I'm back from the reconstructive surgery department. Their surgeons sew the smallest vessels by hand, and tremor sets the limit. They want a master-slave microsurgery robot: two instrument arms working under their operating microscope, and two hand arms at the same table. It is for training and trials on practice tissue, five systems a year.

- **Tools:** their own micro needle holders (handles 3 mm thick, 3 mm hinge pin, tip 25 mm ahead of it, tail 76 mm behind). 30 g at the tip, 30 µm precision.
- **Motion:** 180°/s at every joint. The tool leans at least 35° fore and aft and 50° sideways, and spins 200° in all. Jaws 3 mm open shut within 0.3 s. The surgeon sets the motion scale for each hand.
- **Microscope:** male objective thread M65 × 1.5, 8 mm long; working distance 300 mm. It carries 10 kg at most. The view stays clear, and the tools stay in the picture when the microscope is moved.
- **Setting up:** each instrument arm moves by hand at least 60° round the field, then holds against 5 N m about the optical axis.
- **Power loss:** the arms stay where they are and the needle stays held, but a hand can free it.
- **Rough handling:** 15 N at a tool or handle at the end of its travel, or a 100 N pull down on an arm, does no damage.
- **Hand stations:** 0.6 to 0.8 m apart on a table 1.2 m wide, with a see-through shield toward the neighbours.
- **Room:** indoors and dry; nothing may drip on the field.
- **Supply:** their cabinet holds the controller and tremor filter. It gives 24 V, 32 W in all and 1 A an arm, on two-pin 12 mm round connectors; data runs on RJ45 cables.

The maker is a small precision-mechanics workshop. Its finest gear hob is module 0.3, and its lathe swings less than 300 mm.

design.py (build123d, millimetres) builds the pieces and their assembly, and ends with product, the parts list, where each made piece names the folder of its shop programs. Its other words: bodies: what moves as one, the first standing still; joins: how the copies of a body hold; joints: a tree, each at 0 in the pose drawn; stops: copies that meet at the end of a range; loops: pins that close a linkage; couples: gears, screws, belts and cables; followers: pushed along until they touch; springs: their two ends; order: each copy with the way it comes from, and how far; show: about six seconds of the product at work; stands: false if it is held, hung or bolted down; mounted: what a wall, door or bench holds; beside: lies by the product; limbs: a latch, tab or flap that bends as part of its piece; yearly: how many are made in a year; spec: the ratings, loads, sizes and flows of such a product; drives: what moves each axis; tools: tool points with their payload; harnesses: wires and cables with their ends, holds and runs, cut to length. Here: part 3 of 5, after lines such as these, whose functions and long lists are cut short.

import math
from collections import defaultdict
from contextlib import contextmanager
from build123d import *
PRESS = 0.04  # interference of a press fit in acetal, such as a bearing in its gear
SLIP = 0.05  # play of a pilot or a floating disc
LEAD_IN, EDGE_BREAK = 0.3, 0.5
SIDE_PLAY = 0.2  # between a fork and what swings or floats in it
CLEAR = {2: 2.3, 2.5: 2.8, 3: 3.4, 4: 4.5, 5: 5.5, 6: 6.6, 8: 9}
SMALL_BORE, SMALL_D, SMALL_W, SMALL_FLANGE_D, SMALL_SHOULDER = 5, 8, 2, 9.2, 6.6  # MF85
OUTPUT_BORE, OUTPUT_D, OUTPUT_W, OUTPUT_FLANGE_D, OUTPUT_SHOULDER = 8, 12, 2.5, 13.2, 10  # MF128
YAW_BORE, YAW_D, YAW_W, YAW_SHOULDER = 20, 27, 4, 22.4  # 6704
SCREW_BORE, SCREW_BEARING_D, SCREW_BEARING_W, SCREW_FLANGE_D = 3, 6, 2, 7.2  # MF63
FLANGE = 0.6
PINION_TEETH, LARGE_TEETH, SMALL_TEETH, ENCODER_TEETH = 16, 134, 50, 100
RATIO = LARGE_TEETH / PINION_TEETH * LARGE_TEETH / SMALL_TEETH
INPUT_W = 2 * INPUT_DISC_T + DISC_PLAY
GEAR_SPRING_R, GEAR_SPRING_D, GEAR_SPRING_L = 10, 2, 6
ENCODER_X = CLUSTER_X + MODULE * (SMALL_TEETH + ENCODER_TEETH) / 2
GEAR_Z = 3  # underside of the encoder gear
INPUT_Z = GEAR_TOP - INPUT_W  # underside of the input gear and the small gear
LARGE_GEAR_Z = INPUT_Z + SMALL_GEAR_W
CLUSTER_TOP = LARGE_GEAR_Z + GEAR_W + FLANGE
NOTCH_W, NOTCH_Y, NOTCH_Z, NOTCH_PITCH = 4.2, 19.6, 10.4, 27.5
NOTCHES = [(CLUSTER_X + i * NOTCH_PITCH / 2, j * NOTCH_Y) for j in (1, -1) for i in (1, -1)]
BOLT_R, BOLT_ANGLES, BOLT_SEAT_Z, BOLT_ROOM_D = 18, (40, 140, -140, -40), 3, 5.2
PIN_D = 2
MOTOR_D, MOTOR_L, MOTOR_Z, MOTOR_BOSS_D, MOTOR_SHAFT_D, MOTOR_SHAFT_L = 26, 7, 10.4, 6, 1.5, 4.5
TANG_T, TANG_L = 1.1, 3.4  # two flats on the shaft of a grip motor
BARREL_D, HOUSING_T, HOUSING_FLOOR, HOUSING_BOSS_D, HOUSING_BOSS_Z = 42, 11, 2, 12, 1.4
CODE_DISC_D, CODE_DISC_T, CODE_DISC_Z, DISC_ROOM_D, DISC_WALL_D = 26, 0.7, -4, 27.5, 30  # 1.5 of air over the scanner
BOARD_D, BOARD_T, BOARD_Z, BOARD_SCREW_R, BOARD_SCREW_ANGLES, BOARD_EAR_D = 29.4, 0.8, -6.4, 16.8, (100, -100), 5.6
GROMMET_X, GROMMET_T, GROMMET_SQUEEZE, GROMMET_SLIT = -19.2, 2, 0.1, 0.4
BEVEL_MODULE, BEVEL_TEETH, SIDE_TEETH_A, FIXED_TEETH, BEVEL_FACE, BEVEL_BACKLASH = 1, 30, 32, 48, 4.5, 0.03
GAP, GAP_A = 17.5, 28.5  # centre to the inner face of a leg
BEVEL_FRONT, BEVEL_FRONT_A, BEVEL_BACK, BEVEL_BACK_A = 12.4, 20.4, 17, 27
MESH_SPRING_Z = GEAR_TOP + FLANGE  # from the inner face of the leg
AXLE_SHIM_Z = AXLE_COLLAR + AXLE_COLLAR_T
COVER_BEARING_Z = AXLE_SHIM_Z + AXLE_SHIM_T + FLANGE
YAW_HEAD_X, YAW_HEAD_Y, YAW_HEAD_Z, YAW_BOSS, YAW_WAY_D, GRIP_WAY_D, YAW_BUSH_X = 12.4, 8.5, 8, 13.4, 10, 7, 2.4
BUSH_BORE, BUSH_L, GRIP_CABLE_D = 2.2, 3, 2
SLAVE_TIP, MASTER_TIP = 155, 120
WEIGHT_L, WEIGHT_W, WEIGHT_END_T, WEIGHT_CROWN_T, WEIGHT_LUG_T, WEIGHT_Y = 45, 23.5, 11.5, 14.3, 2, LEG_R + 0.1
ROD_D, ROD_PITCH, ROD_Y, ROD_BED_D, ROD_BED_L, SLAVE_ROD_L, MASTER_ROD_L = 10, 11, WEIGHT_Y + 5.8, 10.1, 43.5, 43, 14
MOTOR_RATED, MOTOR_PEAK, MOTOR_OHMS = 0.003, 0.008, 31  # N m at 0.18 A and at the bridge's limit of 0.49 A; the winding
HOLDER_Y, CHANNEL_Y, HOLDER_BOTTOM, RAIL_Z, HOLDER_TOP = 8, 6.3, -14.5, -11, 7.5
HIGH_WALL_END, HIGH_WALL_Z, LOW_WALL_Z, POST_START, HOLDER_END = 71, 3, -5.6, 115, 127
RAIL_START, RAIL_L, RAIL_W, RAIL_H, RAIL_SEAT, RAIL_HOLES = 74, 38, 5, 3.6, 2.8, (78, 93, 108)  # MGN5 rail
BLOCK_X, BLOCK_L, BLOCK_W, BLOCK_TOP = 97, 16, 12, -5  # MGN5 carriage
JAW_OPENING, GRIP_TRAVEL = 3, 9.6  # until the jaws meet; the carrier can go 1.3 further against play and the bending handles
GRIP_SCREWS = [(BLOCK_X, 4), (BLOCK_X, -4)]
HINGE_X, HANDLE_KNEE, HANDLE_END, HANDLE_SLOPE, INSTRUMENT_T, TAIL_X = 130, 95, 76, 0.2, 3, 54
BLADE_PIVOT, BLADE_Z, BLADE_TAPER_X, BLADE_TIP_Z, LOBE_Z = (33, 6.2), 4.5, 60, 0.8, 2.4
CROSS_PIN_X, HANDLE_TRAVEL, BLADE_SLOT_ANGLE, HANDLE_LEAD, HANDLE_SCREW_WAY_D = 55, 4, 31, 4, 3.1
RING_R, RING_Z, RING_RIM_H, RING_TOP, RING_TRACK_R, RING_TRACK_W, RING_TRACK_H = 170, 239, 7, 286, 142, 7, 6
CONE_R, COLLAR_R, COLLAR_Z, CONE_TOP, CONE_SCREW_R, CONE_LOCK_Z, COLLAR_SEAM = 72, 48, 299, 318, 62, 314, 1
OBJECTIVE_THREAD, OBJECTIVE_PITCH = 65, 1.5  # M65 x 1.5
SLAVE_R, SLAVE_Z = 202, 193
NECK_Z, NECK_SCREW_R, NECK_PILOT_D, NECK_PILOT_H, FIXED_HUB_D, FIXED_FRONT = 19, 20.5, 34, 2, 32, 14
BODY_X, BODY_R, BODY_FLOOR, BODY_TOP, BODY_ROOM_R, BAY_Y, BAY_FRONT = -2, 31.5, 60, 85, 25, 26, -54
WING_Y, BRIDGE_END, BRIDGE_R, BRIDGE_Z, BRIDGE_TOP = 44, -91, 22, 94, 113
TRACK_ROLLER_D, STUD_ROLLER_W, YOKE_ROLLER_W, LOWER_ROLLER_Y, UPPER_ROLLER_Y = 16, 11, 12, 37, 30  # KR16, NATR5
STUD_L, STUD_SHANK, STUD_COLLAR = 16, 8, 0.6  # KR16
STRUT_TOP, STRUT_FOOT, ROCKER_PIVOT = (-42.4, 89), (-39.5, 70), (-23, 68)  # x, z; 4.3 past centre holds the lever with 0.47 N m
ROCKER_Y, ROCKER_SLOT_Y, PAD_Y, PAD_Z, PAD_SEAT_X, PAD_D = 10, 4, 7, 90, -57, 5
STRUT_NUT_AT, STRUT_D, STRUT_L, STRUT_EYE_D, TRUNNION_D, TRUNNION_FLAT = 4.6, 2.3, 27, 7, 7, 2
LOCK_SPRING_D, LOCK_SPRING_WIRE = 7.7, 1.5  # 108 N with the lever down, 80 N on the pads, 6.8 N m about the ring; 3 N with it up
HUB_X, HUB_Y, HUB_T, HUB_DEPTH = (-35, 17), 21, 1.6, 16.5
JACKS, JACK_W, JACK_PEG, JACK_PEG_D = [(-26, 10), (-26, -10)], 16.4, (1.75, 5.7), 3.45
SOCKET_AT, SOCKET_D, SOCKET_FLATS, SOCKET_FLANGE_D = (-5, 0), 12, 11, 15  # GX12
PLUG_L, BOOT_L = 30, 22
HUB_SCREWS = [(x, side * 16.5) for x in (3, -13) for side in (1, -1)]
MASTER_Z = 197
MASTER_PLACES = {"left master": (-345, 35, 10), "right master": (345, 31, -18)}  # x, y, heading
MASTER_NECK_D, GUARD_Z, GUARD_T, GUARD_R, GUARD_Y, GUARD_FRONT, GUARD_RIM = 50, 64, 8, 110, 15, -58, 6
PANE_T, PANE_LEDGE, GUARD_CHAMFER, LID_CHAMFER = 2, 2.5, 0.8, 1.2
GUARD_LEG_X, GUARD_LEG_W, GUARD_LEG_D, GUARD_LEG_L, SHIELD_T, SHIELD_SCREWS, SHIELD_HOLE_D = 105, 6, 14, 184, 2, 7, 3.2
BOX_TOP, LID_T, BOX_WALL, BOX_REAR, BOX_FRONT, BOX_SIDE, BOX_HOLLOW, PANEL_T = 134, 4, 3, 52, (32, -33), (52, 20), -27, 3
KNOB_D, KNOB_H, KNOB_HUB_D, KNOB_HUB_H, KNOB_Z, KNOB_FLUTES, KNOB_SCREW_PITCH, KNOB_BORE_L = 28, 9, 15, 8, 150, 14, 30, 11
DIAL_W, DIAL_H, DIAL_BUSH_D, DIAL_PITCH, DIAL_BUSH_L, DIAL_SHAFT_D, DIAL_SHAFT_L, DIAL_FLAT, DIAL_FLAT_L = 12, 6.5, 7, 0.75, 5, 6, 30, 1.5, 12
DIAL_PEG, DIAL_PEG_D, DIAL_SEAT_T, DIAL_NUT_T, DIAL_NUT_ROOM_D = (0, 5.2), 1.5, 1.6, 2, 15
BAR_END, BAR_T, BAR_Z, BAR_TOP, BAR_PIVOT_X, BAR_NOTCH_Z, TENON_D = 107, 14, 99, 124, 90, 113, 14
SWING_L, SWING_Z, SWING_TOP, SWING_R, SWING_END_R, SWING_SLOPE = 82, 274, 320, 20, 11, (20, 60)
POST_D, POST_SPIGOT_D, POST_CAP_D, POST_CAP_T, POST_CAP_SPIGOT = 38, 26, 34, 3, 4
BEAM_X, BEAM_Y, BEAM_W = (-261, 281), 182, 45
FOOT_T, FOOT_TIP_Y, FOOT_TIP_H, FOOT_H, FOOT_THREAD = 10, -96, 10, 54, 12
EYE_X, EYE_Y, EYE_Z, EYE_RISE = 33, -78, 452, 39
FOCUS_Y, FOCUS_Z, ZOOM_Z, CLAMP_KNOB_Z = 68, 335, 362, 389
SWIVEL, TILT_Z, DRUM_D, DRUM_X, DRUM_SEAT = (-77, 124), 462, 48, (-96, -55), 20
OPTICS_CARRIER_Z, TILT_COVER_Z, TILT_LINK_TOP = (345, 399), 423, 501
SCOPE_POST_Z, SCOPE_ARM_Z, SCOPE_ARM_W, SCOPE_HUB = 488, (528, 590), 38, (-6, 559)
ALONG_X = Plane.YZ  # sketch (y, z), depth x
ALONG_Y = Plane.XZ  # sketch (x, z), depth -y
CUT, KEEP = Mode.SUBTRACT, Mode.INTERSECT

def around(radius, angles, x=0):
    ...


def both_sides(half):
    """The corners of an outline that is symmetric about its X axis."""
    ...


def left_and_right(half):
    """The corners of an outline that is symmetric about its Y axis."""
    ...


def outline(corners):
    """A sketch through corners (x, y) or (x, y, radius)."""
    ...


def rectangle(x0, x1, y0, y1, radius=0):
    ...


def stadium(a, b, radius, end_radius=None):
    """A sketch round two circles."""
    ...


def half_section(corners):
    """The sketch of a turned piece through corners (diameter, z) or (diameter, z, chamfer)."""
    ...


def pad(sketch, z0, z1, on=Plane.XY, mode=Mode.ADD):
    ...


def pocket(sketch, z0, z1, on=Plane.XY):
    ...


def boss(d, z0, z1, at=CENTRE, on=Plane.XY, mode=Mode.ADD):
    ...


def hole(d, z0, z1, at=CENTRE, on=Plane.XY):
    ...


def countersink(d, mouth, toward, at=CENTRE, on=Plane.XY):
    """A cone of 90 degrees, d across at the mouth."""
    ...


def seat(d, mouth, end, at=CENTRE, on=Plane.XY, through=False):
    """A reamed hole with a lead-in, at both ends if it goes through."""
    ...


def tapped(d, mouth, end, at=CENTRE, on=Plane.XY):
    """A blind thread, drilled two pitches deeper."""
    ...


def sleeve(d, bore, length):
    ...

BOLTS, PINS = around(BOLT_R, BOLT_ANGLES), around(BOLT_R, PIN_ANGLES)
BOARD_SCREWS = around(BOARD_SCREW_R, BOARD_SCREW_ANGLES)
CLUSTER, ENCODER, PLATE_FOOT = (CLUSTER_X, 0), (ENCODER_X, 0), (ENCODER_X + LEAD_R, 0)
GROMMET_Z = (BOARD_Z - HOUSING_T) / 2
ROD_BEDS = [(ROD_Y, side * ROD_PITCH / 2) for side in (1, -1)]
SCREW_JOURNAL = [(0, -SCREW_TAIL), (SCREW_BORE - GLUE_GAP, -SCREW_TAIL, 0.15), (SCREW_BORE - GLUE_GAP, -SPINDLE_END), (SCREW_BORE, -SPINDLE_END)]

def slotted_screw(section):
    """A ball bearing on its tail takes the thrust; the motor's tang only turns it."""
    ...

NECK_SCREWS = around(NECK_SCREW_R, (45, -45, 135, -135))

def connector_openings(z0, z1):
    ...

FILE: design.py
def make_rocker():
    (x, z), foot = ROCKER_PIVOT, STRUT_FOOT
    side_view = [(x + 4, z - 4, 3), (x + 4, z + 4, 3), (foot[0], foot[1] + 7, 6), (PAD_SEAT_X + 6, PAD_Z - 3, 6), (PAD_SEAT_X + 6, PAD_Z + 3, 1),
                 (PAD_SEAT_X, PAD_Z + 3), (PAD_SEAT_X, PAD_Z - 4), (foot[0] - 3, z - 4, 4)]
    with BuildPart() as part:
        pad(outline(side_view), -ROCKER_Y, ROCKER_Y, ALONG_Y)
        pocket(rectangle(2 * PAD_SEAT_X, foot[0] + 7, -ROCKER_SLOT_Y, ROCKER_SLOT_Y), BODY_FLOOR, BRIDGE_Z)
        hole(3 + SLIP, -ROCKER_Y, ROCKER_Y, [ROCKER_PIVOT], ALONG_Y)
        hole(TRUNNION_D, -ROCKER_Y, ROCKER_Y, [foot], ALONG_Y)
        hole(3, PAD_SEAT_X, PAD_SEAT_X + 7, [(PAD_Y, PAD_Z), (-PAD_Y, PAD_Z)], ALONG_X)
    return part.part


def make_brake_pad():
    face = RING_TRACK_R - SLAVE_R - PAD_SEAT_X - 0.08
    with BuildPart() as part:
        revolve(half_section([(0, face), (PAD_D, face), (PAD_D, 0), (3 + 2 * PRESS, 0), (3 + 2 * PRESS, 4, LEAD_IN), (0, 4)]), Axis.Z)
    return part.part


STRUT_SPAN = math.dist(STRUT_TOP, STRUT_FOOT)
LOCK_SPRING_AT = STRUT_NUT_AT + 2.4
LOCK_SPRING_L = STRUT_SPAN - TRUNNION_FLAT - LOCK_SPRING_AT


def make_guide_rod():
    """Z runs down the strut from its eye."""
    half = STRUT_EYE_D / 2
    with BuildPart() as part:
        revolve(half_section([(0, -half), (STRUT_EYE_D, -half, 0.5), (STRUT_EYE_D, half), (3, half), (3, LOCK_SPRING_AT + 2),
                              (STRUT_D, LOCK_SPRING_AT + 2.4), (STRUT_D, STRUT_L, LEAD_IN), (0, STRUT_L)]), Axis.Z)
        hole(4 + SLIP, -half, half, on=ALONG_Y)
    return part.part


def make_sliding_end():
    """A trunnion in the rocker; the guide rod slides through it along X."""
    with BuildPart() as part:
        revolve(half_section([(0, -ROCKER_Y), (TRUNNION_D - SLIP, -ROCKER_Y, LEAD_IN), (TRUNNION_D - SLIP, ROCKER_Y, LEAD_IN), (0, ROCKER_Y)]), Axis.Z)
        pocket(rectangle(TRUNNION_FLAT, TRUNNION_D, -TRUNNION_D, TRUNNION_D), -ROCKER_SLOT_Y, ROCKER_SLOT_Y)
        hole(STRUT_D + 0.1, -TRUNNION_D, TRUNNION_D, on=ALONG_X)
    return part.part


def make_lock_spring():
    return sleeve(LOCK_SPRING_D, LOCK_SPRING_D - 2 * LOCK_SPRING_WIRE, LOCK_SPRING_L)


HUB_OUTLINE = both_sides([(HUB_X[1], HUB_Y - 7), (HUB_X[1] - 7, HUB_Y), (HUB_X[0], HUB_Y)])


def make_hub_board():
    with BuildPart() as part:
        extrude(outline(HUB_OUTLINE), HUB_T)
        hole(2.7, 0, HUB_T, HUB_SCREWS)
        hole(JACK_PEG_D, 0, HUB_T, [(x + JACK_PEG[0], y + side * JACK_PEG[1]) for x, y in JACKS for side in (1, -1)])
    return part.part


# ================================================================ master base and stand
GUARD_TOP = GUARD_Z + GUARD_T
GUARD_LEG_Y = GUARD_FRONT + GUARD_LEG_D / 2
GUARD_LEG_SCREWS = [(side * GUARD_LEG_X, GUARD_LEG_Y + y) for side in (1, -1) for y in (3.4, -3.4)]
SHIELD_SCREW_ZS = [GUARD_LEG_L * (k + 0.5) / SHIELD_SCREWS for k in range(SHIELD_SCREWS)]
LID_SCREWS = [(38, BOX_REAR - 4), (-38, BOX_REAR - 4)]
BOX_SCREWS = LID_SCREWS + [(24, -26.5), (-24, -26.5)]
KNOB_SCREWS = [(i * KNOB_SCREW_PITCH / 2, 4 + j * KNOB_SCREW_PITCH / 2) for i in (1, -1) for j in (1, -1)]
BAR_SCREWS = [(x, (BAR_Z + BAR_TOP) / 2) for x in (25, -25)]
PANEL_W, PANEL_H = math.dist(BOX_FRONT, BOX_SIDE), BOX_TOP - GUARD_TOP
PANEL_X = sum(HUB_X) / 2
PANEL_ANGLE = math.degrees(math.atan2(BOX_SIDE[0] - BOX_FRONT[0], BOX_SIDE[1] - BOX_FRONT[1]))
PANEL_SCREWS = [(PANEL_X + i * (PANEL_H / 2 - 9), j * (PANEL_W / 2 - 3.6)) for i in (1, -1) for j in (1, -1)]
FRONT_WINDOW = [(95, -51, 4.5), (80, -51, 20), (42, -30, 4.5), (53, 0, 4.5), (GUARD_R - GUARD_RIM, 0, 4.5), (GUARD_R - GUARD_RIM, -39, 4.5), (95, -42, 3)]


def panel_plane(side):
    """The outer face of a side panel of the master box, with X downward as on the hub board."""
    x, y = (BOX_FRONT[0] + BOX_SIDE[0]) / 2, (BOX_FRONT[1] + BOX_SIDE[1]) / 2
    out = around(1, [-PANEL_ANGLE])[0]
    return Plane((side * x, y, (GUARD_TOP + BOX_TOP) / 2 + PANEL_X), x_dir=(0, 0, -1), z_dir=(side * out[0], out[1], 0))


def front_window(grow=0):
    face = outline(FRONT_WINDOW)
    return Face(face.outer_wire().offset_2d(grow)) if grow else face


def rear_window(grow=0):
    disc = Pos(0, GUARD_Y) * Face(Wire.make_circle(GUARD_R - GUARD_RIM))
    face = (disc & outline([(57, 6), (2 * GUARD_R, 6), (3, 3 * GUARD_R), (3, BOX_REAR + 4), (57, BOX_REAR + 4)])).face()
    face = face.fillet_2d(5, face.vertices())
    return Face(face.outer_wire().offset_2d(grow)) if grow else face

def make_guard_frame():
    front = [(0, BOX_HOLLOW + 10, 55), (80, GUARD_FRONT, 20), (GUARD_R, GUARD_FRONT, 2), (GUARD_R, GUARD_Y)]
    with BuildPart() as part:
        boss(2 * GUARD_R, GUARD_Z, GUARD_TOP, [(0, GUARD_Y)])
        pocket(rectangle(-GUARD_R, GUARD_R, -GUARD_R, GUARD_Y), GUARD_Z, GUARD_TOP)
        pad(outline(left_and_right(front)), GUARD_Z, GUARD_TOP)
        chamfer(part.edges().filter_by(Plane.XY), GUARD_CHAMFER)
        for window in (front_window, rear_window):
            for turn in (Rot(0, 0, 0), Rot(0, 180, 0)):
                pocket(turn * window(), GUARD_TOP - PANE_T, GUARD_TOP)
                pocket(turn * window(-PANE_LEDGE), GUARD_Z, GUARD_TOP)
        seat(NECK_PILOT_D, GUARD_Z, GUARD_TOP)
        hole(CLEAR[3], GUARD_Z, GUARD_TOP, NECK_SCREWS)
        hole(6.4, GUARD_Z + 5, GUARD_TOP, NECK_SCREWS)
        hole(CLEAR[2.5], GUARD_Z, GUARD_TOP, GUARD_LEG_SCREWS + BOX_SCREWS)
        countersink(5.6, GUARD_TOP, GUARD_Z, GUARD_LEG_SCREWS)
        countersink(5.6, GUARD_Z, GUARD_TOP, BOX_SCREWS)
    return part.part


def make_front_pane():
    with BuildPart() as part:
        pad(front_window(-0.3), 0, PANE_T)
    return part.part


def make_rear_pane():
    with BuildPart() as part:
        pad(rear_window(-0.3), 0, PANE_T)
    return part.part


def make_guard_leg():
    with BuildPart() as part:
        extrude(rectangle(-GUARD_LEG_W / 2, GUARD_LEG_W / 2, -GUARD_LEG_D / 2, GUARD_LEG_D / 2), GUARD_LEG_L)
        tapped(2.5, GUARD_LEG_L, GUARD_LEG_L - 5.5, [(0, y - GUARD_LEG_Y) for _, y in GUARD_LEG_SCREWS[:2]])
        hole(2.5, GUARD_LEG_W / 2, -GUARD_LEG_W / 2, [(0, z) for z in SHIELD_SCREW_ZS], ALONG_X)
    return part.part


def make_guard_shield():
    with BuildPart() as part:
        boss(2 * GUARD_R, 0, GUARD_LEG_L, [(0, GUARD_Y)])
        hole(2 * (GUARD_R - SHIELD_T), 0, GUARD_LEG_L, [(0, GUARD_Y)])
        pocket(rectangle(-GUARD_R, GUARD_R, -GUARD_R, GUARD_Y), 0, GUARD_LEG_L)
        for x in (GUARD_R - SHIELD_T, -GUARD_R):
            pad(rectangle(x, x + SHIELD_T, GUARD_FRONT, GUARD_Y), 0, GUARD_LEG_L)
        hole(SHIELD_HOLE_D, -GUARD_R, GUARD_R, [(GUARD_LEG_Y, z) for z in SHIELD_SCREW_ZS], ALONG_X)
    return part.part


def box_sketch():
    (x, y), (wide, side) = BOX_FRONT, BOX_SIDE
    sides = Wire.make_polygon([(x, y), (wide, side), (wide, BOX_REAR), (-wide, BOX_REAR), (-wide, side), (-x, y)], close=False)
    return Face(Wire([*sides.edges(), Edge.make_three_point_arc((-x, y), (0, BOX_HOLLOW), (x, y))]))


def make_master_box():
    room = [(25, BOX_HOLLOW + BOX_WALL + 0.5, 6.2), (41, 20), (BOX_SIDE[0] - BOX_WALL, 32, 6.2), (BOX_SIDE[0] - BOX_WALL, BOX_REAR - 8, 6.2)]
    with BuildPart() as part:
        pad(box_sketch(), GUARD_TOP, BOX_TOP)
        pocket(outline(left_and_right(room)), GUARD_TOP, BOX_TOP)
        for side in (1, -1):
            plane = panel_plane(side)
            pocket(rectangle(-PANEL_H, PANEL_H, -PANEL_W, PANEL_W), -PANEL_T, 1, plane)
            pocket(rectangle(HUB_X[0] - 1, HUB_X[1] + 1, -HUB_Y - 1, HUB_Y + 1, 3.1), -HUB_DEPTH - 6, 0, plane)
            tapped(2.5, -PANEL_T, -PANEL_T - 4, PANEL_SCREWS, plane)
        tapped(2.5, BOX_TOP, BOX_TOP - 5.5, LID_SCREWS)
        tapped(2.5, GUARD_TOP, GUARD_TOP + 5, BOX_SCREWS)
        hole(4, -BOX_REAR, 8 - BOX_REAR, BAR_SCREWS, ALONG_Y)
    return part.part


def side_panel():
    pad(rectangle(PANEL_X - PANEL_H / 2 + 0.2, PANEL_X + PANEL_H / 2 - 0.2, -PANEL_W / 2, PANEL_W / 2), -PANEL_T, 0)
    hole(CLEAR[2.5], -PANEL_T, 0, PANEL_SCREWS)
    countersink(5.6, 0, -PANEL_T, PANEL_SCREWS)


def make_blank_panel():
    with BuildPart() as part:
        side_panel()
    return part.part


def make_connector_panel():
    with BuildPart() as part:
        side_panel()
        boss(6, -HUB_DEPTH, -PANEL_T, HUB_SCREWS)
        tapped(2.5, -HUB_DEPTH, 6 - HUB_DEPTH, HUB_SCREWS)
        connector_openings(-PANEL_T, 0)
    return part.part


def make_master_lid():
    with BuildPart() as part:
        pad(box_sketch(), 0, LID_T)
        chamfer(part.edges().group_by(Axis.Z)[-1], LID_CHAMFER)
        hole(DIAL_BUSH_D + 0.5, 0, LID_T)
        hole(CLEAR[2.5], 0, LID_T, LID_SCREWS + KNOB_SCREWS)
        countersink(5.6, LID_T, 0, LID_SCREWS + KNOB_SCREWS)
    return part.part


def make_knob_plate():
    (x, y1), (_, y0) = KNOB_SCREWS[:2]
    with BuildPart() as part:
        pad(rectangle(-x - 3.5, x + 3.5, y0 - 3.5, y1 + 3.5, 3.5), -LID_T, 0)
        hole(DIAL_NUT_ROOM_D, DIAL_SEAT_T - LID_T, 0)
        hole(DIAL_BUSH_D + SIDE_PLAY, -LID_T, 0)
        hole(DIAL_PEG_D + 0.1, -LID_T, 0, [DIAL_PEG])
        hole(2.5, -LID_T, 0, KNOB_SCREWS)
    return part.part


KNOB = [(0, 0), (KNOB_HUB_D, 0, 0.5), (KNOB_HUB_D, KNOB_HUB_H), (KNOB_D, KNOB_HUB_H, 0.8), (KNOB_D, KNOB_HUB_H + KNOB_H, 0.8), (0, KNOB_HUB_H + KNOB_H)]


def make_knob():
    with BuildPart() as part:
        revolve(half_section(KNOB), Axis.Z)
        hole(4.4, KNOB_HUB_H, KNOB_HUB_H + KNOB_H, around(KNOB_D / 2 + 1.2, [360 * (k + 0.5) / KNOB_FLUTES for k in range(KNOB_FLUTES)]))
        hole(DIAL_SHAFT_D + SLIP, 0, KNOB_BORE_L)
        hole(3, 0, KNOB_HUB_D, [(0, KNOB_HUB_H / 2)], ALONG_Y)
    return part.part


def make_hanger_bar():
    """Y = 0 is its middle, so that it serves both masters."""
    with BuildPart() as part:
        pad(rectangle(-BOX_SIDE[0] - 2, BAR_END, -BAR_T / 2, BAR_T / 2), BAR_Z, BAR_TOP)
        pocket(rectangle(BAR_PIVOT_X - TENON_D / 2, BAR_PIVOT_X + TENON_D / 2, -BAR_T, BAR_T), BAR_Z, BAR_NOTCH_Z)
        hole(CLEAR[6], BAR_Z, BAR_TOP, [(BAR_PIVOT_X, 0)])
        hole(CLEAR[4], -BAR_T, BAR_T, BAR_SCREWS, ALONG_Y)
    return part.part


def make_swing_arm():
    step, tenon, end = MASTER_Z + BAR_Z - 0.5, MASTER_Z + BAR_NOTCH_Z, [(SWING_L, 0)]
    with BuildPart() as part:
        pad(stadium((0, 0), end[0], SWING_R, SWING_END_R), SWING_Z, SWING_TOP)
        slope = [(SWING_SLOPE[0], SWING_TOP), (SWING_SLOPE[1], step, 4.2), (2 * SWING_L, step), (2 * SWING_L, SWING_TOP)]
        pocket(outline(slope), -SWING_R, SWING_R, ALONG_Y)
        boss(TENON_D - 4 * SLIP, step, tenon, end)
        tapped(6, tenon, tenon - 12, end)
        seat(POST_SPIGOT_D, SWING_Z, SWING_TOP, through=True)
    return part.part


POST_TOP = SWING_TOP - POST_CAP_SPIGOT - 0.5


def make_post():
    with BuildPart() as part:
        revolve(half_section([(0, BEAM_W), (POST_D, BEAM_W, 0.5), (POST_D, SWING_Z, 0.5), (POST_SPIGOT_D - SLIP, SWING_Z),
                              (POST_SPIGOT_D - SLIP, POST_TOP, 1), (0, POST_TOP)]), Axis.Z)
        tapped(8, BEAM_W, BEAM_W + 18)
        tapped(6, POST_TOP, POST_TOP - 16)
    return part.part


def make_post_cap():
    """Clamps the swing arm on the post's shoulder."""
    spigot = POST_SPIGOT_D - 4 * SLIP
    with BuildPart() as part:
        revolve(half_section([(CLEAR[6], -POST_CAP_SPIGOT), (spigot, -POST_CAP_SPIGOT, 0.5), (spigot, 0), (POST_CAP_D, 0),
                              (POST_CAP_D, 1.5), (16, POST_CAP_T + 1), (CLEAR[6], POST_CAP_T + 1)]), Axis.Z)
        countersink(13.5, POST_CAP_T + 1, 0)
    return part.part


def master_frame(arm):
    x, y, heading = MASTER_PLACES[arm]
    return Pos(x, y, MASTER_Z) * Rot(0, 0, heading)


def inward(arm):
    return 1 if arm.startswith("left") else -1


def swing_arm_frame(arm):
    """On the post's axis, with X toward the hanger bar's pivot."""
    pivot = (master_frame(arm) * Pos(inward(arm) * BAR_PIVOT_X, BOX_REAR + BAR_T / 2)).position
    angle = math.degrees(math.acos((BEAM_Y - pivot.Y) / SWING_L)) * inward(arm)
    return Pos(pivot.X + SWING_L * math.sin(math.radians(angle)), BEAM_Y) * Rot(0, 0, -90 - angle)


POSTS = [(swing_arm_frame(arm).position.X, 0) for arm in MASTER_PLACES]
FOOT_SCREWS = [(y, BEAM_W / 2) for y in (12, -12)]
POST_SCREW_Z = BEAM_W - 10


def make_beam():
    with BuildPart() as part:
        extrude(rectangle(*BEAM_X, -BEAM_W / 2, BEAM_W / 2), BEAM_W)
        hole(CLEAR[8], 0, BEAM_W, POSTS)
        hole(15, 0, POST_SCREW_Z, POSTS)
        tapped(6, BEAM_X[0], BEAM_X[0] + FOOT_THREAD, FOOT_SCREWS, ALONG_X)
        tapped(6, BEAM_X[1], BEAM_X[1] - FOOT_THREAD, FOOT_SCREWS, ALONG_X)
    return part.part


def make_foot():
    """X runs backward from the middle of the beam, Y up."""
    tip, half = FOOT_TIP_Y - BEAM_Y, BEAM_W / 2
    with BuildPart() as part:
        pad(outline([(tip, 0, 1), (half, 0, 1), (half, FOOT_H, 3), (-half, FOOT_H, 20), (tip, FOOT_TIP_H, 2)]), 0, FOOT_T)
        chamfer(part.edges().filter_by(Plane.XY), EDGE_BREAK)
        hole(CLEAR[6], 0, FOOT_T, FOOT_SCREWS)
    return part.part


# ================================================================ bought parts
CAP_HEAD = {2: 3.8, 2.5: 4.5, 3: 5.5, 4: 7, 6: 10, 8: 13}
KEY = {2: 1.5, 2.5: 2, 3: 2.5, 4: 3, 6: 5, 8: 6}


def hexagon(across_flats):
    return outline(around(across_flats / math.sqrt(3), range(0, 360, 60)))


def cap_screw(d, length):
    with BuildPart() as part:
        revolve(half_section([(0, -length), (d, -length), (d, 0), (CAP_HEAD[d], 0), (CAP_HEAD[d], d), (0, d)]), Axis.Z)
        pocket(hexagon(KEY[d]), d / 2, d)
    return part.part


def countersunk_screw(d, length):
    with BuildPart() as part:
        revolve(half_section([(0, -length), (d, -length), (d, -0.62 * d), (2.24 * d, 0), (0, 0)]), Axis.Z)
        pocket(hexagon(0.65 * d), -d / 2, 0)
    return part.part


def button_screw(d, length):
    with BuildPart() as part:
        revolve(half_section([(0, -length), (d, -length), (d, 0), (1.88 * d, 0), (1.88 * d, 0.15 * d), (d, 0.55 * d), (0, 0.55 * d)]), Axis.Z)
        pocket(hexagon(0.6 * d), 0.1 * d, d)
    return part.part


def set_screw(d, length):
    with BuildPart() as part:
        revolve(half_section([(0, -length), (d, -length, 0.12 * d), (d, 0), (0, 0)]), Axis.Z)
        pocket(hexagon(d / 2), -0.45 * d, 0)
    return part.part


def dowel(d, length):
    with BuildPart() as part:
        revolve(half_section([(0, 0), (d, 0, d / 10), (d, length, d / 10), (0, length)]), Axis.Z)
    return part.part


def nut(d, across_flats, height):
    with BuildPart() as part:
        extrude(hexagon(across_flats), height)
        hole(d, 0, height)
    return part.part


def inner_ring(bore, d, width):
    land, band = bore + 0.34 * (d - bore), bore + 0.8 * (d - bore)
    with BuildPart() as part:
        revolve(half_section([(bore, 0), (land, 0), (land, 0.25 * width), (band, 0.25 * width), (band, 0.75 * width), (land, 0.75 * width),
                              (land, width), (bore, width)]), Axis.Z)
    return part.part


def outer_ring(bore, d, width, flange_d=0):
    land, race = bore + 0.68 * (d - bore), bore + 0.8 * (d - bore) + 0.08
    low, high = 0.25 * width - 0.03, 0.75 * width + 0.03
    rim = [(flange_d, 0), (flange_d, FLANGE), (d, FLANGE)] if flange_d else [(d, 0)]
    with BuildPart() as part:
        revolve(half_section([(land, 0), *rim, (d, width), (land, width), (land, high), (race, high), (race, low), (land, low)]), Axis.Z)
    return part.part


def motor_case(d, length):
    """The front face is z = 0, and the shaft points down."""
    with BuildPart() as part:
        boss(d, 0, length)
        boss(MOTOR_BOSS_D - 0.04, -1, 0)
        hole(MOTOR_SHAFT_D + 0.08, -1, length - 1)
        hole(d - 2, 1.5, length - 1.5)
    return part.part


def motor_rotor(d, length, tang=False):
    with BuildPart() as part:
        boss(MOTOR_SHAFT_D, -MOTOR_SHAFT_L, length - 1.1)
        boss(d - 2.6, 1.6, length - 1.6)
        for y in (TANG_T / 2, -TANG_T / 2 - 1) if tang else ():
            pocket(rectangle(-1, 1, y, y + 1), -MOTOR_SHAFT_L, TANG_L - MOTOR_SHAFT_L)
    return part.part


def make_code_disc():
    """Reflective glass disc on its hub, which bears on the encoder shaft's inner bearing."""
    face = CODE_DISC_Z + HOUSING_FLOOR + FLANGE
    with BuildPart() as part:
        boss(SMALL_SHOULDER, face, 0)
        boss(CODE_DISC_D, face, face + CODE_DISC_T)
        hole(SMALL_BORE, face, 0)
    return part.part


def tungsten_rod(length):
    with BuildPart() as part:
        boss(ROD_D, 0, length)
    return part.part


def make_guide_rail():
    with BuildPart() as part:
        pad(rectangle(RAIL_START, RAIL_START + RAIL_L, -RAIL_W / 2, RAIL_W / 2), RAIL_Z, RAIL_Z + RAIL_H)
        for y in (RAIL_W / 2 - 0.4, -RAIL_W / 2):
            pocket(rectangle(RAIL_START, RAIL_START + RAIL_L, y, y + 0.4), RAIL_Z + 2, RAIL_Z + 3)
        hole(2.4, RAIL_Z, 0, [(x, 0) for x in RAIL_HOLES])
        hole(3.6, RAIL_Z + RAIL_SEAT, 0, [(x, 0) for x in RAIL_HOLES])
    return part.part


def make_rail_screw():
    with BuildPart() as part:
        revolve(half_section([(0, -6), (2, -6), (2, 0), (3.5, 0), (3.5, 0.6, 0.15), (0, 0.6)]), Axis.Z)
        for turn in (0, 90):
            pocket(Rot(0, 0, turn) * rectangle(-1, 1, -0.2, 0.2), 0.1, 0.6)
    return part.part


def make_guide_carriage():
    x0, x1 = BLOCK_X - BLOCK_L / 2, BLOCK_X + BLOCK_L / 2
    with BuildPart() as part:
        pad(rectangle(x0, x1, -BLOCK_W / 2, BLOCK_W / 2), RAIL_Z + 1.5, BLOCK_TOP)
        pocket(rectangle(x0, x1, -RAIL_W / 2 - 0.04, RAIL_W / 2 + 0.04), RAIL_Z, RAIL_Z + RAIL_H + 0.04)
        for y in (RAIL_W / 2 - 0.36, -RAIL_W / 2 - 0.14):
            pad(rectangle(x0, x1, y, y + 0.5), RAIL_Z + 2.04, RAIL_Z + 2.96)
        hole(2, BLOCK_TOP - 2.2, BLOCK_TOP, GRIP_SCREWS)
    return part.part


def make_instrument_half():
    """One jaw of a micro needle holder with its handle; the origin is the hinge."""
    back, knee, tip = HANDLE_END - HINGE_X, HANDLE_KNEE - HINGE_X, SLAVE_TIP - HINGE_X
    edge = 2 - HANDLE_SLOPE * knee
    handle = [(knee, edge), (back, 6.9), (back, 4.5), (knee, edge - 2.4), (-8, 0.8), (-8, 2 + 8 * HANDLE_SLOPE)]
    with BuildPart() as part:
        pad(outline(handle), -INSTRUMENT_T / 2, INSTRUMENT_T / 2)
        pad(outline([(-9, 3.4), (-9, 1.2), (-6, 0.7), (-2, -2.6), (9, -2.4), (9, -0.7), (6, -0.5), (2, 2.6)]), 0.02, INSTRUMENT_T / 2)
        pad(outline([(8, -0.6), (8, -2.4), (tip, -JAW_OPENING / 2 - 0.25), (tip, -JAW_OPENING / 2)]), -0.6, 0.6)
        hole(3.05, 0, INSTRUMENT_T)
    return part.part


def make_instrument_hinge_pin():
    with BuildPart() as part:
        boss(3, LOW_WALL_Z, INSTRUMENT_T / 2 + 0.5)
        boss(4.2, INSTRUMENT_T / 2 + 0.03, INSTRUMENT_T / 2 + 0.5)
    return part.part


def make_instrument_bow():
    with BuildPart() as part:
        pad(stadium((TAIL_X + 2.5, 0), (HANDLE_END, 0), 2.5, 5.8), -1.2, 1.2)
        pocket(stadium((TAIL_X + 2.5, 0), (HANDLE_END, 0), 2.2, 5.5), -2, 2)
        pocket(rectangle(HANDLE_END, HINGE_X, -10, 10), -2, 2)
    return part.part


def make_handle_screw():
    end = CROSS_PIN_X - HANDLE_TRAVEL - 3
    return slotted_screw([*SCREW_JOURNAL, (SCREW_BORE, end), (0, end)])


def make_handle_nut():
    with BuildPart() as part:
        pad(rectangle(CROSS_PIN_X - 14, CROSS_PIN_X + 3, -3, 3), 0.1 - LOBE_Z, LOBE_Z - 0.1)
        hole(3.08, 0, CROSS_PIN_X - 2, on=ALONG_X)
        hole(PIN_D - SLIP, -LOBE_Z, LOBE_Z, [(CROSS_PIN_X, 0)])
    return part.part


def make_roller_stud():
    with BuildPart() as part:
        revolve(half_section([(0, STUD_L), (6, STUD_L), (6, 0), (11, 0), (11, SLIP - STUD_COLLAR), (8, SLIP - STUD_COLLAR), (8, -11.05),
                              (11, -11.05), (11, -12), (0, -12)]), Axis.Z)
        pocket(hexagon(4), -12, -9)
    return part.part


def make_stud_roller():
    with BuildPart() as part:
        low = -STUD_COLLAR - STUD_ROLLER_W
        revolve(half_section([(8.08, -STUD_COLLAR), (TRACK_ROLLER_D, -STUD_COLLAR, 0.5), (TRACK_ROLLER_D, low, 0.5), (11.4, low),
                              (11.4, -11), (8.08, -11)]), Axis.Z)
    return part.part


def make_yoke_roller_hub():
    half = YOKE_ROLLER_W / 2
    with BuildPart() as part:
        revolve(half_section([(5, -half), (12, -half), (12, 0.5 - half), (8, 0.5 - half), (8, half - 0.5), (12, half - 0.5), (12, half), (5, half)]), Axis.Z)
    return part.part


def make_yoke_roller():
    half = YOKE_ROLLER_W / 2 - 0.55
    with BuildPart() as part:
        revolve(half_section([(8.08, -half), (TRACK_ROLLER_D, -half, 0.5), (TRACK_ROLLER_D, half, 0.5), (8.08, half)]), Axis.Z)
    return part.part


def make_data_jack():
    """Upright RJ45 jack; z = 0 is its mouth."""
    with BuildPart() as part:
        pad(rectangle(-JACK_W / 2, JACK_W / 2, -JACK_W / 2, JACK_W / 2), -HUB_DEPTH, 0)
        pocket(rectangle(-4.1, 4.1, -5.95, 5.95), -13, 0)
        pocket(rectangle(-5, 0, -3.1, 3.1), -5, -2)
    return part.part


def make_data_plug():
    with BuildPart() as part:
        pad(rectangle(-4, 4, -5.85, 5.85), -13, 1)
        pad(outline([(-4, -4.5), (-4.6, -2.05), (-4, -2.05)]), -3, 3, ALONG_Y)
        boot = [(1, 5.5, 7.5, 2), (13, 5.5, 7.5, 2), (22, 4, 4, 3.5), (PLUG_L, 3.5, 3.5, 3.2)]
        loft([Pos(0, 0, z) * rectangle(-x, x, -y, y, r) for z, x, y, r in boot], ruled=True)
        for z in (23, 25.2, 27.4):  # ribs of the boot
            revolve(half_section([(6, z), (12, z), (12, z + 0.8), (6, z + 0.8)]), Axis.Z, mode=CUT)
    return part.part


def make_power_socket():
    """Its nut draws the flange against the back of the panel, and two flats keep it from turning."""
    with BuildPart() as part:
        boss(SOCKET_D, -HUB_DEPTH, 7)
        boss(SOCKET_FLANGE_D, -PANEL_T - 2, -PANEL_T)
        for y in (SOCKET_FLATS / 2, -SOCKET_FLATS / 2 - 1):
            pocket(rectangle(-SOCKET_D, SOCKET_D, y, y + 1), -PANEL_T, 7)
        hole(9, 1, 7)
    return part.part


def make_power_plug():
    with BuildPart() as part:
        revolve(half_section([(0, 1.5), (8.9, 1.5), (8.9, 7), (SOCKET_D, 7), (SOCKET_D, 3), (15, 3), (15, 10, 0.5), (11.5, 10), (11.5, 17),
                              (10.7, 17), (10.7, 17.8), (11.5, 17.8), (11.5, 22), (9, 25), (9, PLUG_L), (0, PLUG_L)]), Axis.Z)
        pad(rectangle(-2.5, 2.5, -7, 7, 1), 25, 29)
        boss(3.4, 0, 3.7, [(5.2, 27), (-5.2, 27)], ALONG_X)  # screws of the cable clamp
    return part.part


def make_dial_body():
    """z = 0 is the shoulder of its bush."""
    with BuildPart() as part:
        pad(rectangle(-DIAL_W / 2, DIAL_W / 2, -DIAL_W / 2, DIAL_W / 2, 1), -DIAL_H, 0)
        boss(DIAL_BUSH_D, 0, DIAL_BUSH_L)
        boss(DIAL_PEG_D, 0, DIAL_SEAT_T - LEAD_IN, [DIAL_PEG])
        hole(DIAL_SHAFT_D + 0.08, -2, DIAL_BUSH_L)
        hole(DIAL_W - 2, -4, -2)
    return part.part


def make_dial_shaft():
    with BuildPart() as part:
        boss(DIAL_W - 2.5, SLIP - 4, -2 - SLIP)
        boss(DIAL_SHAFT_D, -3, DIAL_SHAFT_L)
        pocket(rectangle(-DIAL_W, DIAL_W, -DIAL_W, -DIAL_FLAT), DIAL_SHAFT_L - DIAL_FLAT_L, DIAL_SHAFT_L)
    return part.part


def make_plug_boot():
    return dowel(6.5, BOOT_L)


def cable_bush(bore):
    return sleeve(GRIP_WAY_D + 0.2, bore, BUSH_L)


def optics_carrier():
    """The focus slide behind the body, its rounded housing, and the link up to the tilt joint: a side plate with a web, and a cover."""
    (low, high), left, top = OPTICS_CARRIER_Z, DRUM_X[1], TILT_LINK_TOP
    head = [(150, top, 24), (100, top, 24)]
    with BuildPart() as part:
        pad(outline([(-58, 96, 16), (-16, 96, 5), (-16, 168, 5), (-58, 168, 8)]), low, high)
        fillet(part.edges().filter_by(Plane.XY), 2)
        with BuildPart() as slide:
            pad(outline([(40, CONE_TOP + 4), (100, CONE_TOP + 4, 12), (150, 360, 12), (150, 394, 10), (40, 394)]), -17, 26, ALONG_X)
            fillet(slide.edges().filter_by(Plane.YZ), 4)
        with BuildPart() as cover:
            pad(outline([(102.5, TILT_COVER_Z), (147.5, TILT_COVER_Z), *head]), left + 4.5, -27, ALONG_X)
            fillet(cover.edges().group_by(Axis.X)[-1].filter_by(lambda e: e.center().Z > TILT_COVER_Z + 1), 3)
        boss(29, -30, 30, [(FOCUS_Y, FOCUS_Z)], ALONG_X)
        pad(outline([(104, high - 3), (132, high - 3), (131, 436), (150, 452, 20), *head]), left, left + 3.5, ALONG_X)
        pad(outline([(105, high - 3), (145, high - 3), (148, top - 2, 22), (102, top - 2, 22)]), left + 3.5, -30, ALONG_X)
        pad(outline([(133, high - 3), (163, high - 3), (160, 432, 12), (146, 444), (138, 436)]), left + 0.5, -32, ALONG_X)
    return part.part


def make_microscope_body():
    carrier = optics_carrier()
    rows = [(CONE_TOP, 31, -30, 34, 28), (CONE_TOP + 22, 35, -35, 50, 26), (385, 38, -42, 52, 24), (397, 39, -46, 52, 24)]
    with BuildPart() as part:
        loft([Pos(0, 0, z) * rectangle(-x, x, y0, y1, r) for z, x, y0, y1, r in rows], ruled=True)
        boss(OBJECTIVE_THREAD, CONE_TOP - 8, CONE_TOP)
        boss(OBJECTIVE_THREAD + 4, CONE_TOP, CONE_TOP + 2)
        hole(48, CONE_TOP - 8, CONE_TOP - 5)
        add(carrier)
        pad(rectangle(-30, 30, -10, 32, 5), 440, 476)  # illuminator
        pad(rectangle(-30, 30, -48, 46, 8), 397, 440)  # tube seat
        pad(rectangle(-29, 29, 4, 40, 4), -48, -24, Plane(Pos(0, EYE_Y, EYE_Z) * Rot(90 - EYE_RISE, 0, 0)))  # binocular tube
        hole(6, 42, 50, [(0, CLAMP_KNOB_Z)], ALONG_Y)
        boss(16, 406, 416, [(0, -44)])  # dial of the eye distance
        pad(rectangle(-22, 8, -55, -46, 2), 401, 403)  # filter slide
        # Seam under the tube seat
        pocket((rectangle(-31, 31, -49, 47) - rectangle(-29.2, 29.2, -47.2, 45.2, 7.2)).face(), 397, 398)
    return part.part


def make_microscope_cheek():
    with BuildPart() as part:
        pad(outline([(-16, 397), (46, 397), (46, 433), (-9, 440)]), -3.5, 3.5, ALONG_X)
    return part.part


def make_microscope_prism_housing():
    """Z runs up the eyepiece from its foot."""
    with BuildPart() as part:
        pad(outline([(-22, -21, 14), (22, -21, 14), (22, 14, 6), (14, 46, 4), (-14, 46, 4), (-22, 14, 6)]), -24, 0)
        chamfer(part.faces().sort_by(Axis.Z)[-1].edges(), 2)
    return part.part


def make_microscope_eyepiece():
    with BuildPart() as part:
        revolve(half_section([(0, 0), (35, 0), (35, 18), (37, 18), (37, 40, 1), (30, 42), (30, 54), (35, 68), (35, 70), (30, 70), (24, 58), (0, 58)]), Axis.Z)
        hole(1.6, 4, 16, around(17.7, range(0, 360, 12)))  # grip ribs
        boss(3, 15, 23, [(0, 24), (0, 36)], ALONG_X)
        boss(8, 23, 26, [(0, 24), (0, 36)], ALONG_X)
    return part.part


def make_microscope_zoom_knob():
    with BuildPart() as part:
        revolve(half_section([(0, 0), (23, 0), (23, 24), (21.5, 24), (21.5, 26), (23, 26), (23, 38, 1.5), (14, 38), (14, 37), (0, 37)]), Axis.Z)
    return part.part


def make_microscope_focus_knob():
    with BuildPart() as part:
        revolve(half_section([(0, 0), (29, 0), (29, 50), (48, 50, 2), (48, 58, 2), (41, 60), (35, 130, 2), (0, 130)]), Axis.Z)
        with PolarLocations(19.6, 14), Locations(Pos(0, 0, 98) * Rot(0, -2.5, 0)):
            Box(4, 2.4, 68, mode=CUT)
    return part.part


def make_microscope_clamp_knob():
    with BuildPart() as part:
        revolve(half_section([(0, 0), (6, 0), (6, 4.5), (17, 4.5, 1), (17, 11, 1.5), (0, 11)]), Axis.Z)
    return part.part


def make_microscope_tilt_joint():
    """A drum on the tilt axis. The swivel pin comes down into it, and a cap with two screws holds it from below."""
    (x, y), cap = SWIVEL, TILT_Z - DRUM_SEAT - 6
    with BuildPart() as part:
        boss(DRUM_D, *DRUM_X, [(y, TILT_Z)], ALONG_X)
        fillet(part.edges().filter_by(GeomType.CIRCLE), 2.5)
        for side in (1, -1):
            hole(30, TILT_Z + side * DRUM_SEAT, TILT_Z + side * DRUM_D, [SWIVEL])
        boss(22, cap + 3, TILT_Z, [SWIVEL])
        boss(28, cap, cap + 3.5, [SWIVEL])
        boss(5.5, cap - 3, cap, [(x - 9, y), (x + 9, y)])
    return part.part


def make_microscope_arm():
    """The end of the microscope's own support arm: swivel pin, post, head, the hub of its joint, and the start of the next link."""
    (x, y), (low, top), half = SWIVEL, SCOPE_ARM_Z, SCOPE_ARM_W / 2
    front, screws = half - y, [(u, SCOPE_HUB[1] + v) for u, v in around(20, (0, 180, 270), SCOPE_HUB[0])]
    with BuildPart() as part:
        pad(outline([(x - half, y - half, 12), (40, y - half), (40, y + half), (x - half, y + half, 12)]), low - 3, top)
        pad(outline([(x - 2 * half, low), (34, low, 38), (34, top), (x - 2 * half, top)]), front - SCOPE_ARM_W, front, ALONG_Y, KEEP)
        fillet([e for e in part.edges() if e.center().Z < top - 1 and (e.center().Z < low + 1 or e.center().X > 0) and
                (abs(e.center().Y - y) > 1 or e.center().X < x)], 2)
        pad(rectangle(x - 16.5, x + 16.5, y - 16.5, y + 16.5, 10), SCOPE_POST_Z, low)
        fillet(part.edges().group_by(Axis.Z)[0], 2)
        boss(14, TILT_Z + DRUM_SEAT, SCOPE_POST_Z, [SWIVEL])
        boss(76, front - SCOPE_ARM_W + 6, front - 6, [SCOPE_HUB], ALONG_Y)
        with BuildPart() as link:
            pad(outline([(10, 530), (40, 533, 60), (120, 562), (120, top), (10, top)]), front - SCOPE_ARM_W + 7, front - 7, ALONG_Y)
            fillet(link.edges().filter_by(Plane.XZ), 3)
        hole(7, front - 2, front, screws, ALONG_Y)
        hole(12, front - 3, front, [SCOPE_HUB], ALONG_Y)
        boss(5.5, front - 2, front - 0.5, screws, ALONG_Y)  # screw heads
        boss(8, front - 3, front + 1, [SCOPE_HUB], ALONG_Y)
        for spot in (*screws, SCOPE_HUB):
            pocket(Pos(*spot) * hexagon(2.5), front - 2, front + 1, ALONG_Y)
    return part.part


def make_practice_dish():
    with BuildPart() as part:
        revolve(half_section([(0, 0), (118, 0), (118, 8, 1), (0, 8)]), Axis.Z)
        hole(3, 4, 8, around(51, range(0, 360, 30)))
    return part.part


def make_practice_pad():
    with BuildPart() as part:
        extrude(rectangle(-29, 29, -34, 34, 2), 12)
    return part.part


def make_loose_forceps():
    with BuildPart() as part:
        pad(outline(both_sides([(108, 1), (60, 6, 40), (0, 5), (0, 4.2), (55, 2, 40), (92, 0)])), 0, 3)
    return part.part


def make_loose_scissors():
    with BuildPart() as part:
        pad(outline(both_sides([(128, 0.8), (98, 11, 30), (28, 2.5), (0, 2.5), (0, 1.8), (20, 0)])), 0, 3)
        pocket(outline(both_sides([(125, 0), (98, 9.6, 26), (86, 8.2), (86, 4.6), (38, 0)])), 0, 3)
    return part.part


# ================================================================ layout: each copy's place, body, joins and step of assembly
# Set screws, studs, nuts and the screws of the gear trains go in with medium thread lock
FRAME = "frame"
UP, DOWN, ACROSS, BACK = (0, 0, 1), (0, 0, -1), (1, 0, 0), (0, 1, 0)
FLIP, TO_X, TO_FRONT = Rot(180, 0, 0), Rot(0, 90, 0), Rot(90, 0, 0)  # turn a piece's Z to -Z, +X or -Y
places, bodies = defaultdict(list), defaultdict(list, {FRAME: []})
joins, joints, stops, loops, couples, followers, limbs, springs, drives, tools, harnesses = ([] for _ in range(11))
order = []
open_groups = [order]


def point(frame, x=0, y=0, z=0):
    return [round(v, 4) for v in (frame * Pos(x, y, z)).position]


def way(frame, direction=UP):
    return [round(v, 7) for v in ((frame * Pos(*direction)).position - frame.position).normalized()]


def copy(piece, place, body):
    places[piece].append(place)
    bodies[body].append(f"{piece}-{len(places[piece])}")
    return bodies[body][-1]


def step(names, frame, *moves, **more):
    """One step of assembly; the moves lead from its place outward."""
    entry = {"put": names, **more}
    if open_groups[-1] and len(moves) == 1:
        entry |= {"from": way(frame, moves[0]), "travel": round(math.hypot(*moves[0]), 1)}
    elif open_groups[-1]:
        entry["path"] = [[round(v * math.hypot(*move), 4) for v in way(frame, move)] for move in moves]
    open_groups[-1].append(entry)


def fit(piece, place, body, *moves, **joined):
    """Fits one copy, from its own +Z unless moves are given, and joins it: press=, glue= and so on."""
    name = copy(piece, place, body)
    step([name], place, *(moves or [(0, 0, 40)]))
    joins.extend([name, other, kind] for kind, other in joined.items())
    return name


def fit_each(piece, frame, spots, z, body, turn=Rot(0, 0, 0), **joined):
    names = [copy(piece, frame * Pos(x, y, z) * turn, body) for x, y in spots]
    step(names, frame * turn, (0, 0, 40))
    joins.extend([name, other, kind] for name in names for kind, other in joined.items())
    return names


def fit_unit(parts, place, *moves):
    names = [copy(piece, place, body) for piece, body in parts.items()]
    step(names, place, *(moves or [(0, 0, 30)]))
    return names


@contextmanager
def group(name, frame, *moves, **more):
    open_groups.append([])
    yield
    steps = open_groups.pop()
    open_groups[-1].append({"group": name, "steps": steps})
    step(["@" + name], frame, *(moves or [(0, 0, 50)]), **more)


def joint(name, on, moves, frame, axis=UP, kind="hinge", **more):
    joints.append({"name": name, "type": kind, "on": on, "moves": moves, "at": point(frame), "axis": way(frame, axis), **more})


def mesh(follows, drive, ratio, *between, **more):
    couples.append({"follows": follows, "drive": drive, "ratio": ratio, "between": list(between), **more})


def bearing(size, place, shaft_body, seat_body, seat_copy, *moves):
    """Presses a bearing into its seat from the flange side, and gives its inner ring."""
    parts = {f"{size} bearing inner ring": shaft_body, f"{size} bearing outer ring": seat_body}
    inner, outer = fit_unit(parts, place, *(moves or [(0, 0, -40)]))
    joins.append([outer, seat_copy, "press"])
    return inner

def bearing_pair(size, frame, z0, z1, shaft_body, seat_body, seat_copy, spacer=None):
    """A spacer between the inner rings, ground to length, takes the clamping force and sets the preload."""
    first = bearing(size, frame * Pos(0, 0, z0), shaft_body, seat_body, seat_copy)
    if spacer:
        fit(spacer, frame * Pos(0, 0, z0 + {"Small": SMALL_W, "Output": OUTPUT_W, "Yaw": YAW_W}[size]), shaft_body)
    return [first, bearing(size, frame * Pos(0, 0, z1) * FLIP, shaft_body, seat_body, seat_copy)]


def bonded_pair(frame, inside, shaft_body, seat_body, seat_copy, journals):
    """Slides two small bearings onto their journals and into their seats at once."""
    for turn, journal in zip((Rot(0, 0, 0), FLIP), journals):
        parts = {"Small bearing inner ring": shaft_body, "Small bearing outer ring": seat_body}
        inner, outer = fit_unit(parts, frame * turn * Pos(0, 0, -inside - SMALL_W), (0, 0, -40))
        joins.extend([[outer, seat_copy, "glue"], [inner, journal, "glue"]])


def press(rings, shaft):
    joins.extend([ring, shaft, "press"] for ring in rings)


class Half:
    """One of the 24 equal drive halves: motor, two gear stages, side bevel, encoder and board."""

    def __init__(self, module, side):
        self.module, self.side, self.body = module, side, module.body
        self.name = f"{module.body}{1 if side > 0 else 2}"
        self.frame = module.frame * Plane((side * module.gap, 0, 0), x_dir=DOWN, z_dir=(side, 0, 0)).location
        self.centre = self.frame * Pos(*ENCODER)
        self.on_axle = module.carrier_frame * Plane((0, 0, 0), x_dir=UP, z_dir=(side, 0, 0)).location
        self.bevel_frame = self.on_axle * Rot(0, 0, (180 - module.turned * module.mate) / module.teeth)
        x, y, _ = way(self.frame.inverse() * self.bevel_frame, ACROSS)
        self.turn = math.degrees(math.atan2(y, x))  # of the input gear in its leg; the other gears stand in mesh with it
        parts = ("rotor", "cluster", "side gear", "input disc", "encoder")
        self.rotor, self.cluster, self.gear, self.disc, self.encoder = (f"{self.name} {part}" for part in parts)

    def fit_frame(self, ring):
        centre, body = self.centre, self.body
        fit_each("Half pin", centre, PINS, 0, body, press=ring)
        with group(f"{self.name} encoder unit", centre):
            self.housing = fit("Encoder housing", centre, body)
            rings = bearing_pair("Small", centre, -HOUSING_FLOOR - FLANGE, HOUSING_BOSS_Z + FLANGE, self.encoder, body, self.housing)
            with group(self.encoder, centre):
                shaft = fit("Encoder shaft", centre, self.encoder)
                in_mesh = centre * Pos(0, 0, GEAR_Z) * Rot(0, 0, self.turn * LARGE_TEETH / ENCODER_TEETH)
                self.encoder_gear = fit("Encoder gear", in_mesh, self.encoder, press=shaft)
            joins.extend([ring, shaft, "glue"] for ring in rings)
            fit("Code disc", centre * Pos(0, 0, -HOUSING_FLOOR - FLANGE), self.encoder, (0, 0, -20), glue=shaft)
            self.board = fit("Joint board", centre * Pos(0, 0, BOARD_Z) * FLIP, body)
            self.on_bench = fit_each("Screw M2x5", centre, BOARD_SCREWS, BOARD_Z - BOARD_T, body, FLIP)[-1]
        with group(f"{self.name} frame", self.frame):
            self.gear_frame = fit("Gear frame", self.frame, body)
            self.shaft = fit("Reduction shaft", self.frame * Pos(*CLUSTER), body)
            fit("Flat screw M2x4", self.frame * Pos(*CLUSTER) * FLIP, body)
        self.last_bolt = fit_each("Screw M2.5x20", centre, BOLTS, BOLT_SEAT_Z, body)[-1]

    def fit_grommet(self):
        """Goes over the wires once they are plugged, and is set into the window with silicone sealant."""
        place = self.centre * Pos(GROMMET_X, 0, GROMMET_Z) * ALONG_X.location
        self.grommet = fit("Window grommet", place, self.body, (0, 0, -4.5), (40 * self.side, 0, 0), glue=self.housing)

    def fit_side_gear(self, carrier, link_rings=None):
        module, on_axle = self.module, self.on_axle
        wide = module.gap == GAP_A
        axle_piece = "Long axle" if wide else "Short axle"
        with group(f"{self.name} input", self.frame):
            self.bevel = fit("Side bevel A" if wide else "Side bevel", self.bevel_frame, self.gear)
            on_hub = self.frame * Pos(0, 0, INPUT_Z) * Rot(0, 0, self.turn)
            fixed, self.input_gear = fit_unit({"Input fixed disc": self.gear, "Input floating disc": self.disc}, on_hub)
            joins.append([fixed, self.bevel, "press"])
            front, back = (BEVEL_FRONT_A if wide else BEVEL_FRONT) - FLANGE, module.gap + MESH_SPRING_Z
            bearing_pair("Small", on_axle, front, back, module.carrier, self.gear, self.bevel, f"{axle_piece} spacer")
            fit("Mesh spring", on_axle * Pos(0, 0, back), module.carrier)
            self.axle = fit(axle_piece, on_axle, module.carrier, (0, 0, 50), press=carrier)
            if wide:
                fit("Link spacer", on_axle * Pos(0, 0, YAW_BOSS + SMALL_W), module.carrier, (0, 0, -20))
                press([link_rings[self.side]], self.axle)

    def fit_drive(self, weighted=False):
        frame, body, on_shaft = self.frame, self.body, self.frame * Pos(*CLUSTER)
        fit("Axle shim", self.on_axle * Pos(0, 0, self.module.gap + AXLE_SHIM_Z), self.module.carrier)
        with group(self.cluster, frame):
            in_mesh = on_shaft * Rot(0, 0, -self.turn * LARGE_TEETH / SMALL_TEETH)
            small = fit("Small gear", in_mesh * Pos(0, 0, INPUT_Z), self.cluster)
            large = fit("Large gear", in_mesh * Pos(0, 0, LARGE_GEAR_Z), self.cluster, press=small)
            press(bearing_pair("Small", on_shaft, GEAR_Z, CLUSTER_TOP, body, self.cluster, small, "Cluster spacer"), self.shaft)
        with group(f"{self.name} motor unit", frame):
            plate = fit("Motor plate", frame, body)
            self.motor = fit_unit({"Motor case": body, "Motor rotor": self.rotor}, self.centre * Pos(0, 0, MOTOR_Z))
            joins.append([self.motor[0], plate, "glue"])
            on_rotor = self.centre * Pos(0, 0, LARGE_GEAR_Z) * Rot(0, 0, 180 / PINION_TEETH + self.turn * RATIO)
            pinion = fit("Pinion", on_rotor, self.rotor, (0, 0, -20), press=self.motor[1])
        fit("Screw M2x5", on_shaft * Pos(0, 0, MOTOR_Z), body)
        self.last_inside = fit("Screw M2x10", frame * Pos(*PLATE_FOOT, MOTOR_Z), body)
        with group(f"{self.name} cover", frame):
            cover = fit("Gear cover", frame, body)
            bearing("Small", frame * Pos(0, 0, COVER_BEARING_Z - FLANGE), self.module.carrier, body, cover)  # slides over the axle onto its shim
        rear = [spot for spot in NOTCHES if weighted and spot[1] * self.side > 0]
        fit_each("Screw M2x10", frame, [spot for spot in NOTCHES if spot not in rear], NOTCH_Z, body)
        if weighted:
            place = on_shaft * Pos(0, 0, NOTCH_Z + WEIGHT_LUG_T / 2) * Rot(90 - 90 * self.side, 0, 0)
            rod = "Long tungsten rod" if "slave" in body else "Short tungsten rod"
            with group(f"{self.name} weight", frame):
                block = fit("Counterweight", place, body)
                fit_each(rod, place * ALONG_X.location, ROD_BEDS, ROD_BED_L - WEIGHT_L / 2, body, FLIP, glue=block)
            fit_each("Screw M2x12", frame, rear, NOTCH_Z + WEIGHT_LUG_T, body)

        joint(self.gear, self.module.carrier, self.gear, frame)
        # Both discs of the input gear mesh with the small gear, and turn in the leg by the sum of swing and spin.
        joint(self.disc, body, self.disc, frame * Pos(0, 0, GEAR_Z))
        loops.append({"between": [self.gear, self.disc], "type": "slot", "at": point(frame, GEAR_SPRING_R, 0, INPUT_Z + INPUT_W / 2),
                      "axis": way(frame), "along": way(frame, ACROSS)})
        joint(self.cluster, body, self.cluster, on_shaft)
        joint(self.encoder, body, self.encoder, self.centre)
        joint(self.rotor, body, self.rotor, self.centre)
        mesh(self.cluster, self.disc, -LARGE_TEETH / SMALL_TEETH, small, self.input_gear)
        mesh(self.encoder, self.cluster, -SMALL_TEETH / ENCODER_TEETH, self.encoder_gear, small)
        mesh(self.rotor, self.cluster, -LARGE_TEETH / PINION_TEETH, pinion, large)


class Module:
    """A U of two drive halves round a bevel differential. The carrier frame's Z points to the driven bevel, which stands turned by an angle."""

    def __init__(self, arm, letter, frame, carrier_frame, turned):
        self.letter, self.frame, self.carrier_frame, self.turned = letter, frame, carrier_frame, turned
        self.body, self.carrier = f"{arm} {letter}", f"{arm} carrier {letter}"
        self.gap, self.teeth, self.mate = (GAP_A, SIDE_TEETH_A, FIXED_TEETH) if letter == "A" else (GAP, BEVEL_TEETH, BEVEL_TEETH)
        self.ring_frame = frame * Plane((0, 0, -ENCODER_X), x_dir=DOWN, z_dir=ACROSS).location
        self.halves = [Half(self, 1), Half(self, -1)]

    def fit_ring(self, *moves):
        self.ring = fit(f"Connector ring {self.letter}", self.ring_frame, self.body, *moves)

    def fit_frames(self):
        for half in self.halves:
            half.fit_frame(self.ring)

    def fit_gears(self, carrier, link_rings=None):
        """Both axles are pressed before a cover goes on, the second against the bare end of the first, so that no bearing takes the force."""
        for half in self.halves:
            half.fit_side_gear(carrier, link_rings)
        for half in self.halves:
            half.fit_drive(weighted=self.letter == "B")

    def drive(self, swing, spin, spin_sense, bevel):
        """Motors that turn together swing the output, and against each other they spin it."""
        for half in self.halves:
            mesh(half.gear, spin, spin_sense * self.mate / self.teeth, half.bevel, bevel)
        for half, name, other, gain in zip(self.halves, (swing, spin), (spin, swing), (2 * RATIO, 2 * RATIO * self.mate / self.teeth)):
            drives.append({"joint": name, "by": half.motor, "with": other, "rated": round(gain * MOTOR_RATED, 3),
                           "peak": round(gain * MOTOR_PEAK, 3), "speed": 180})
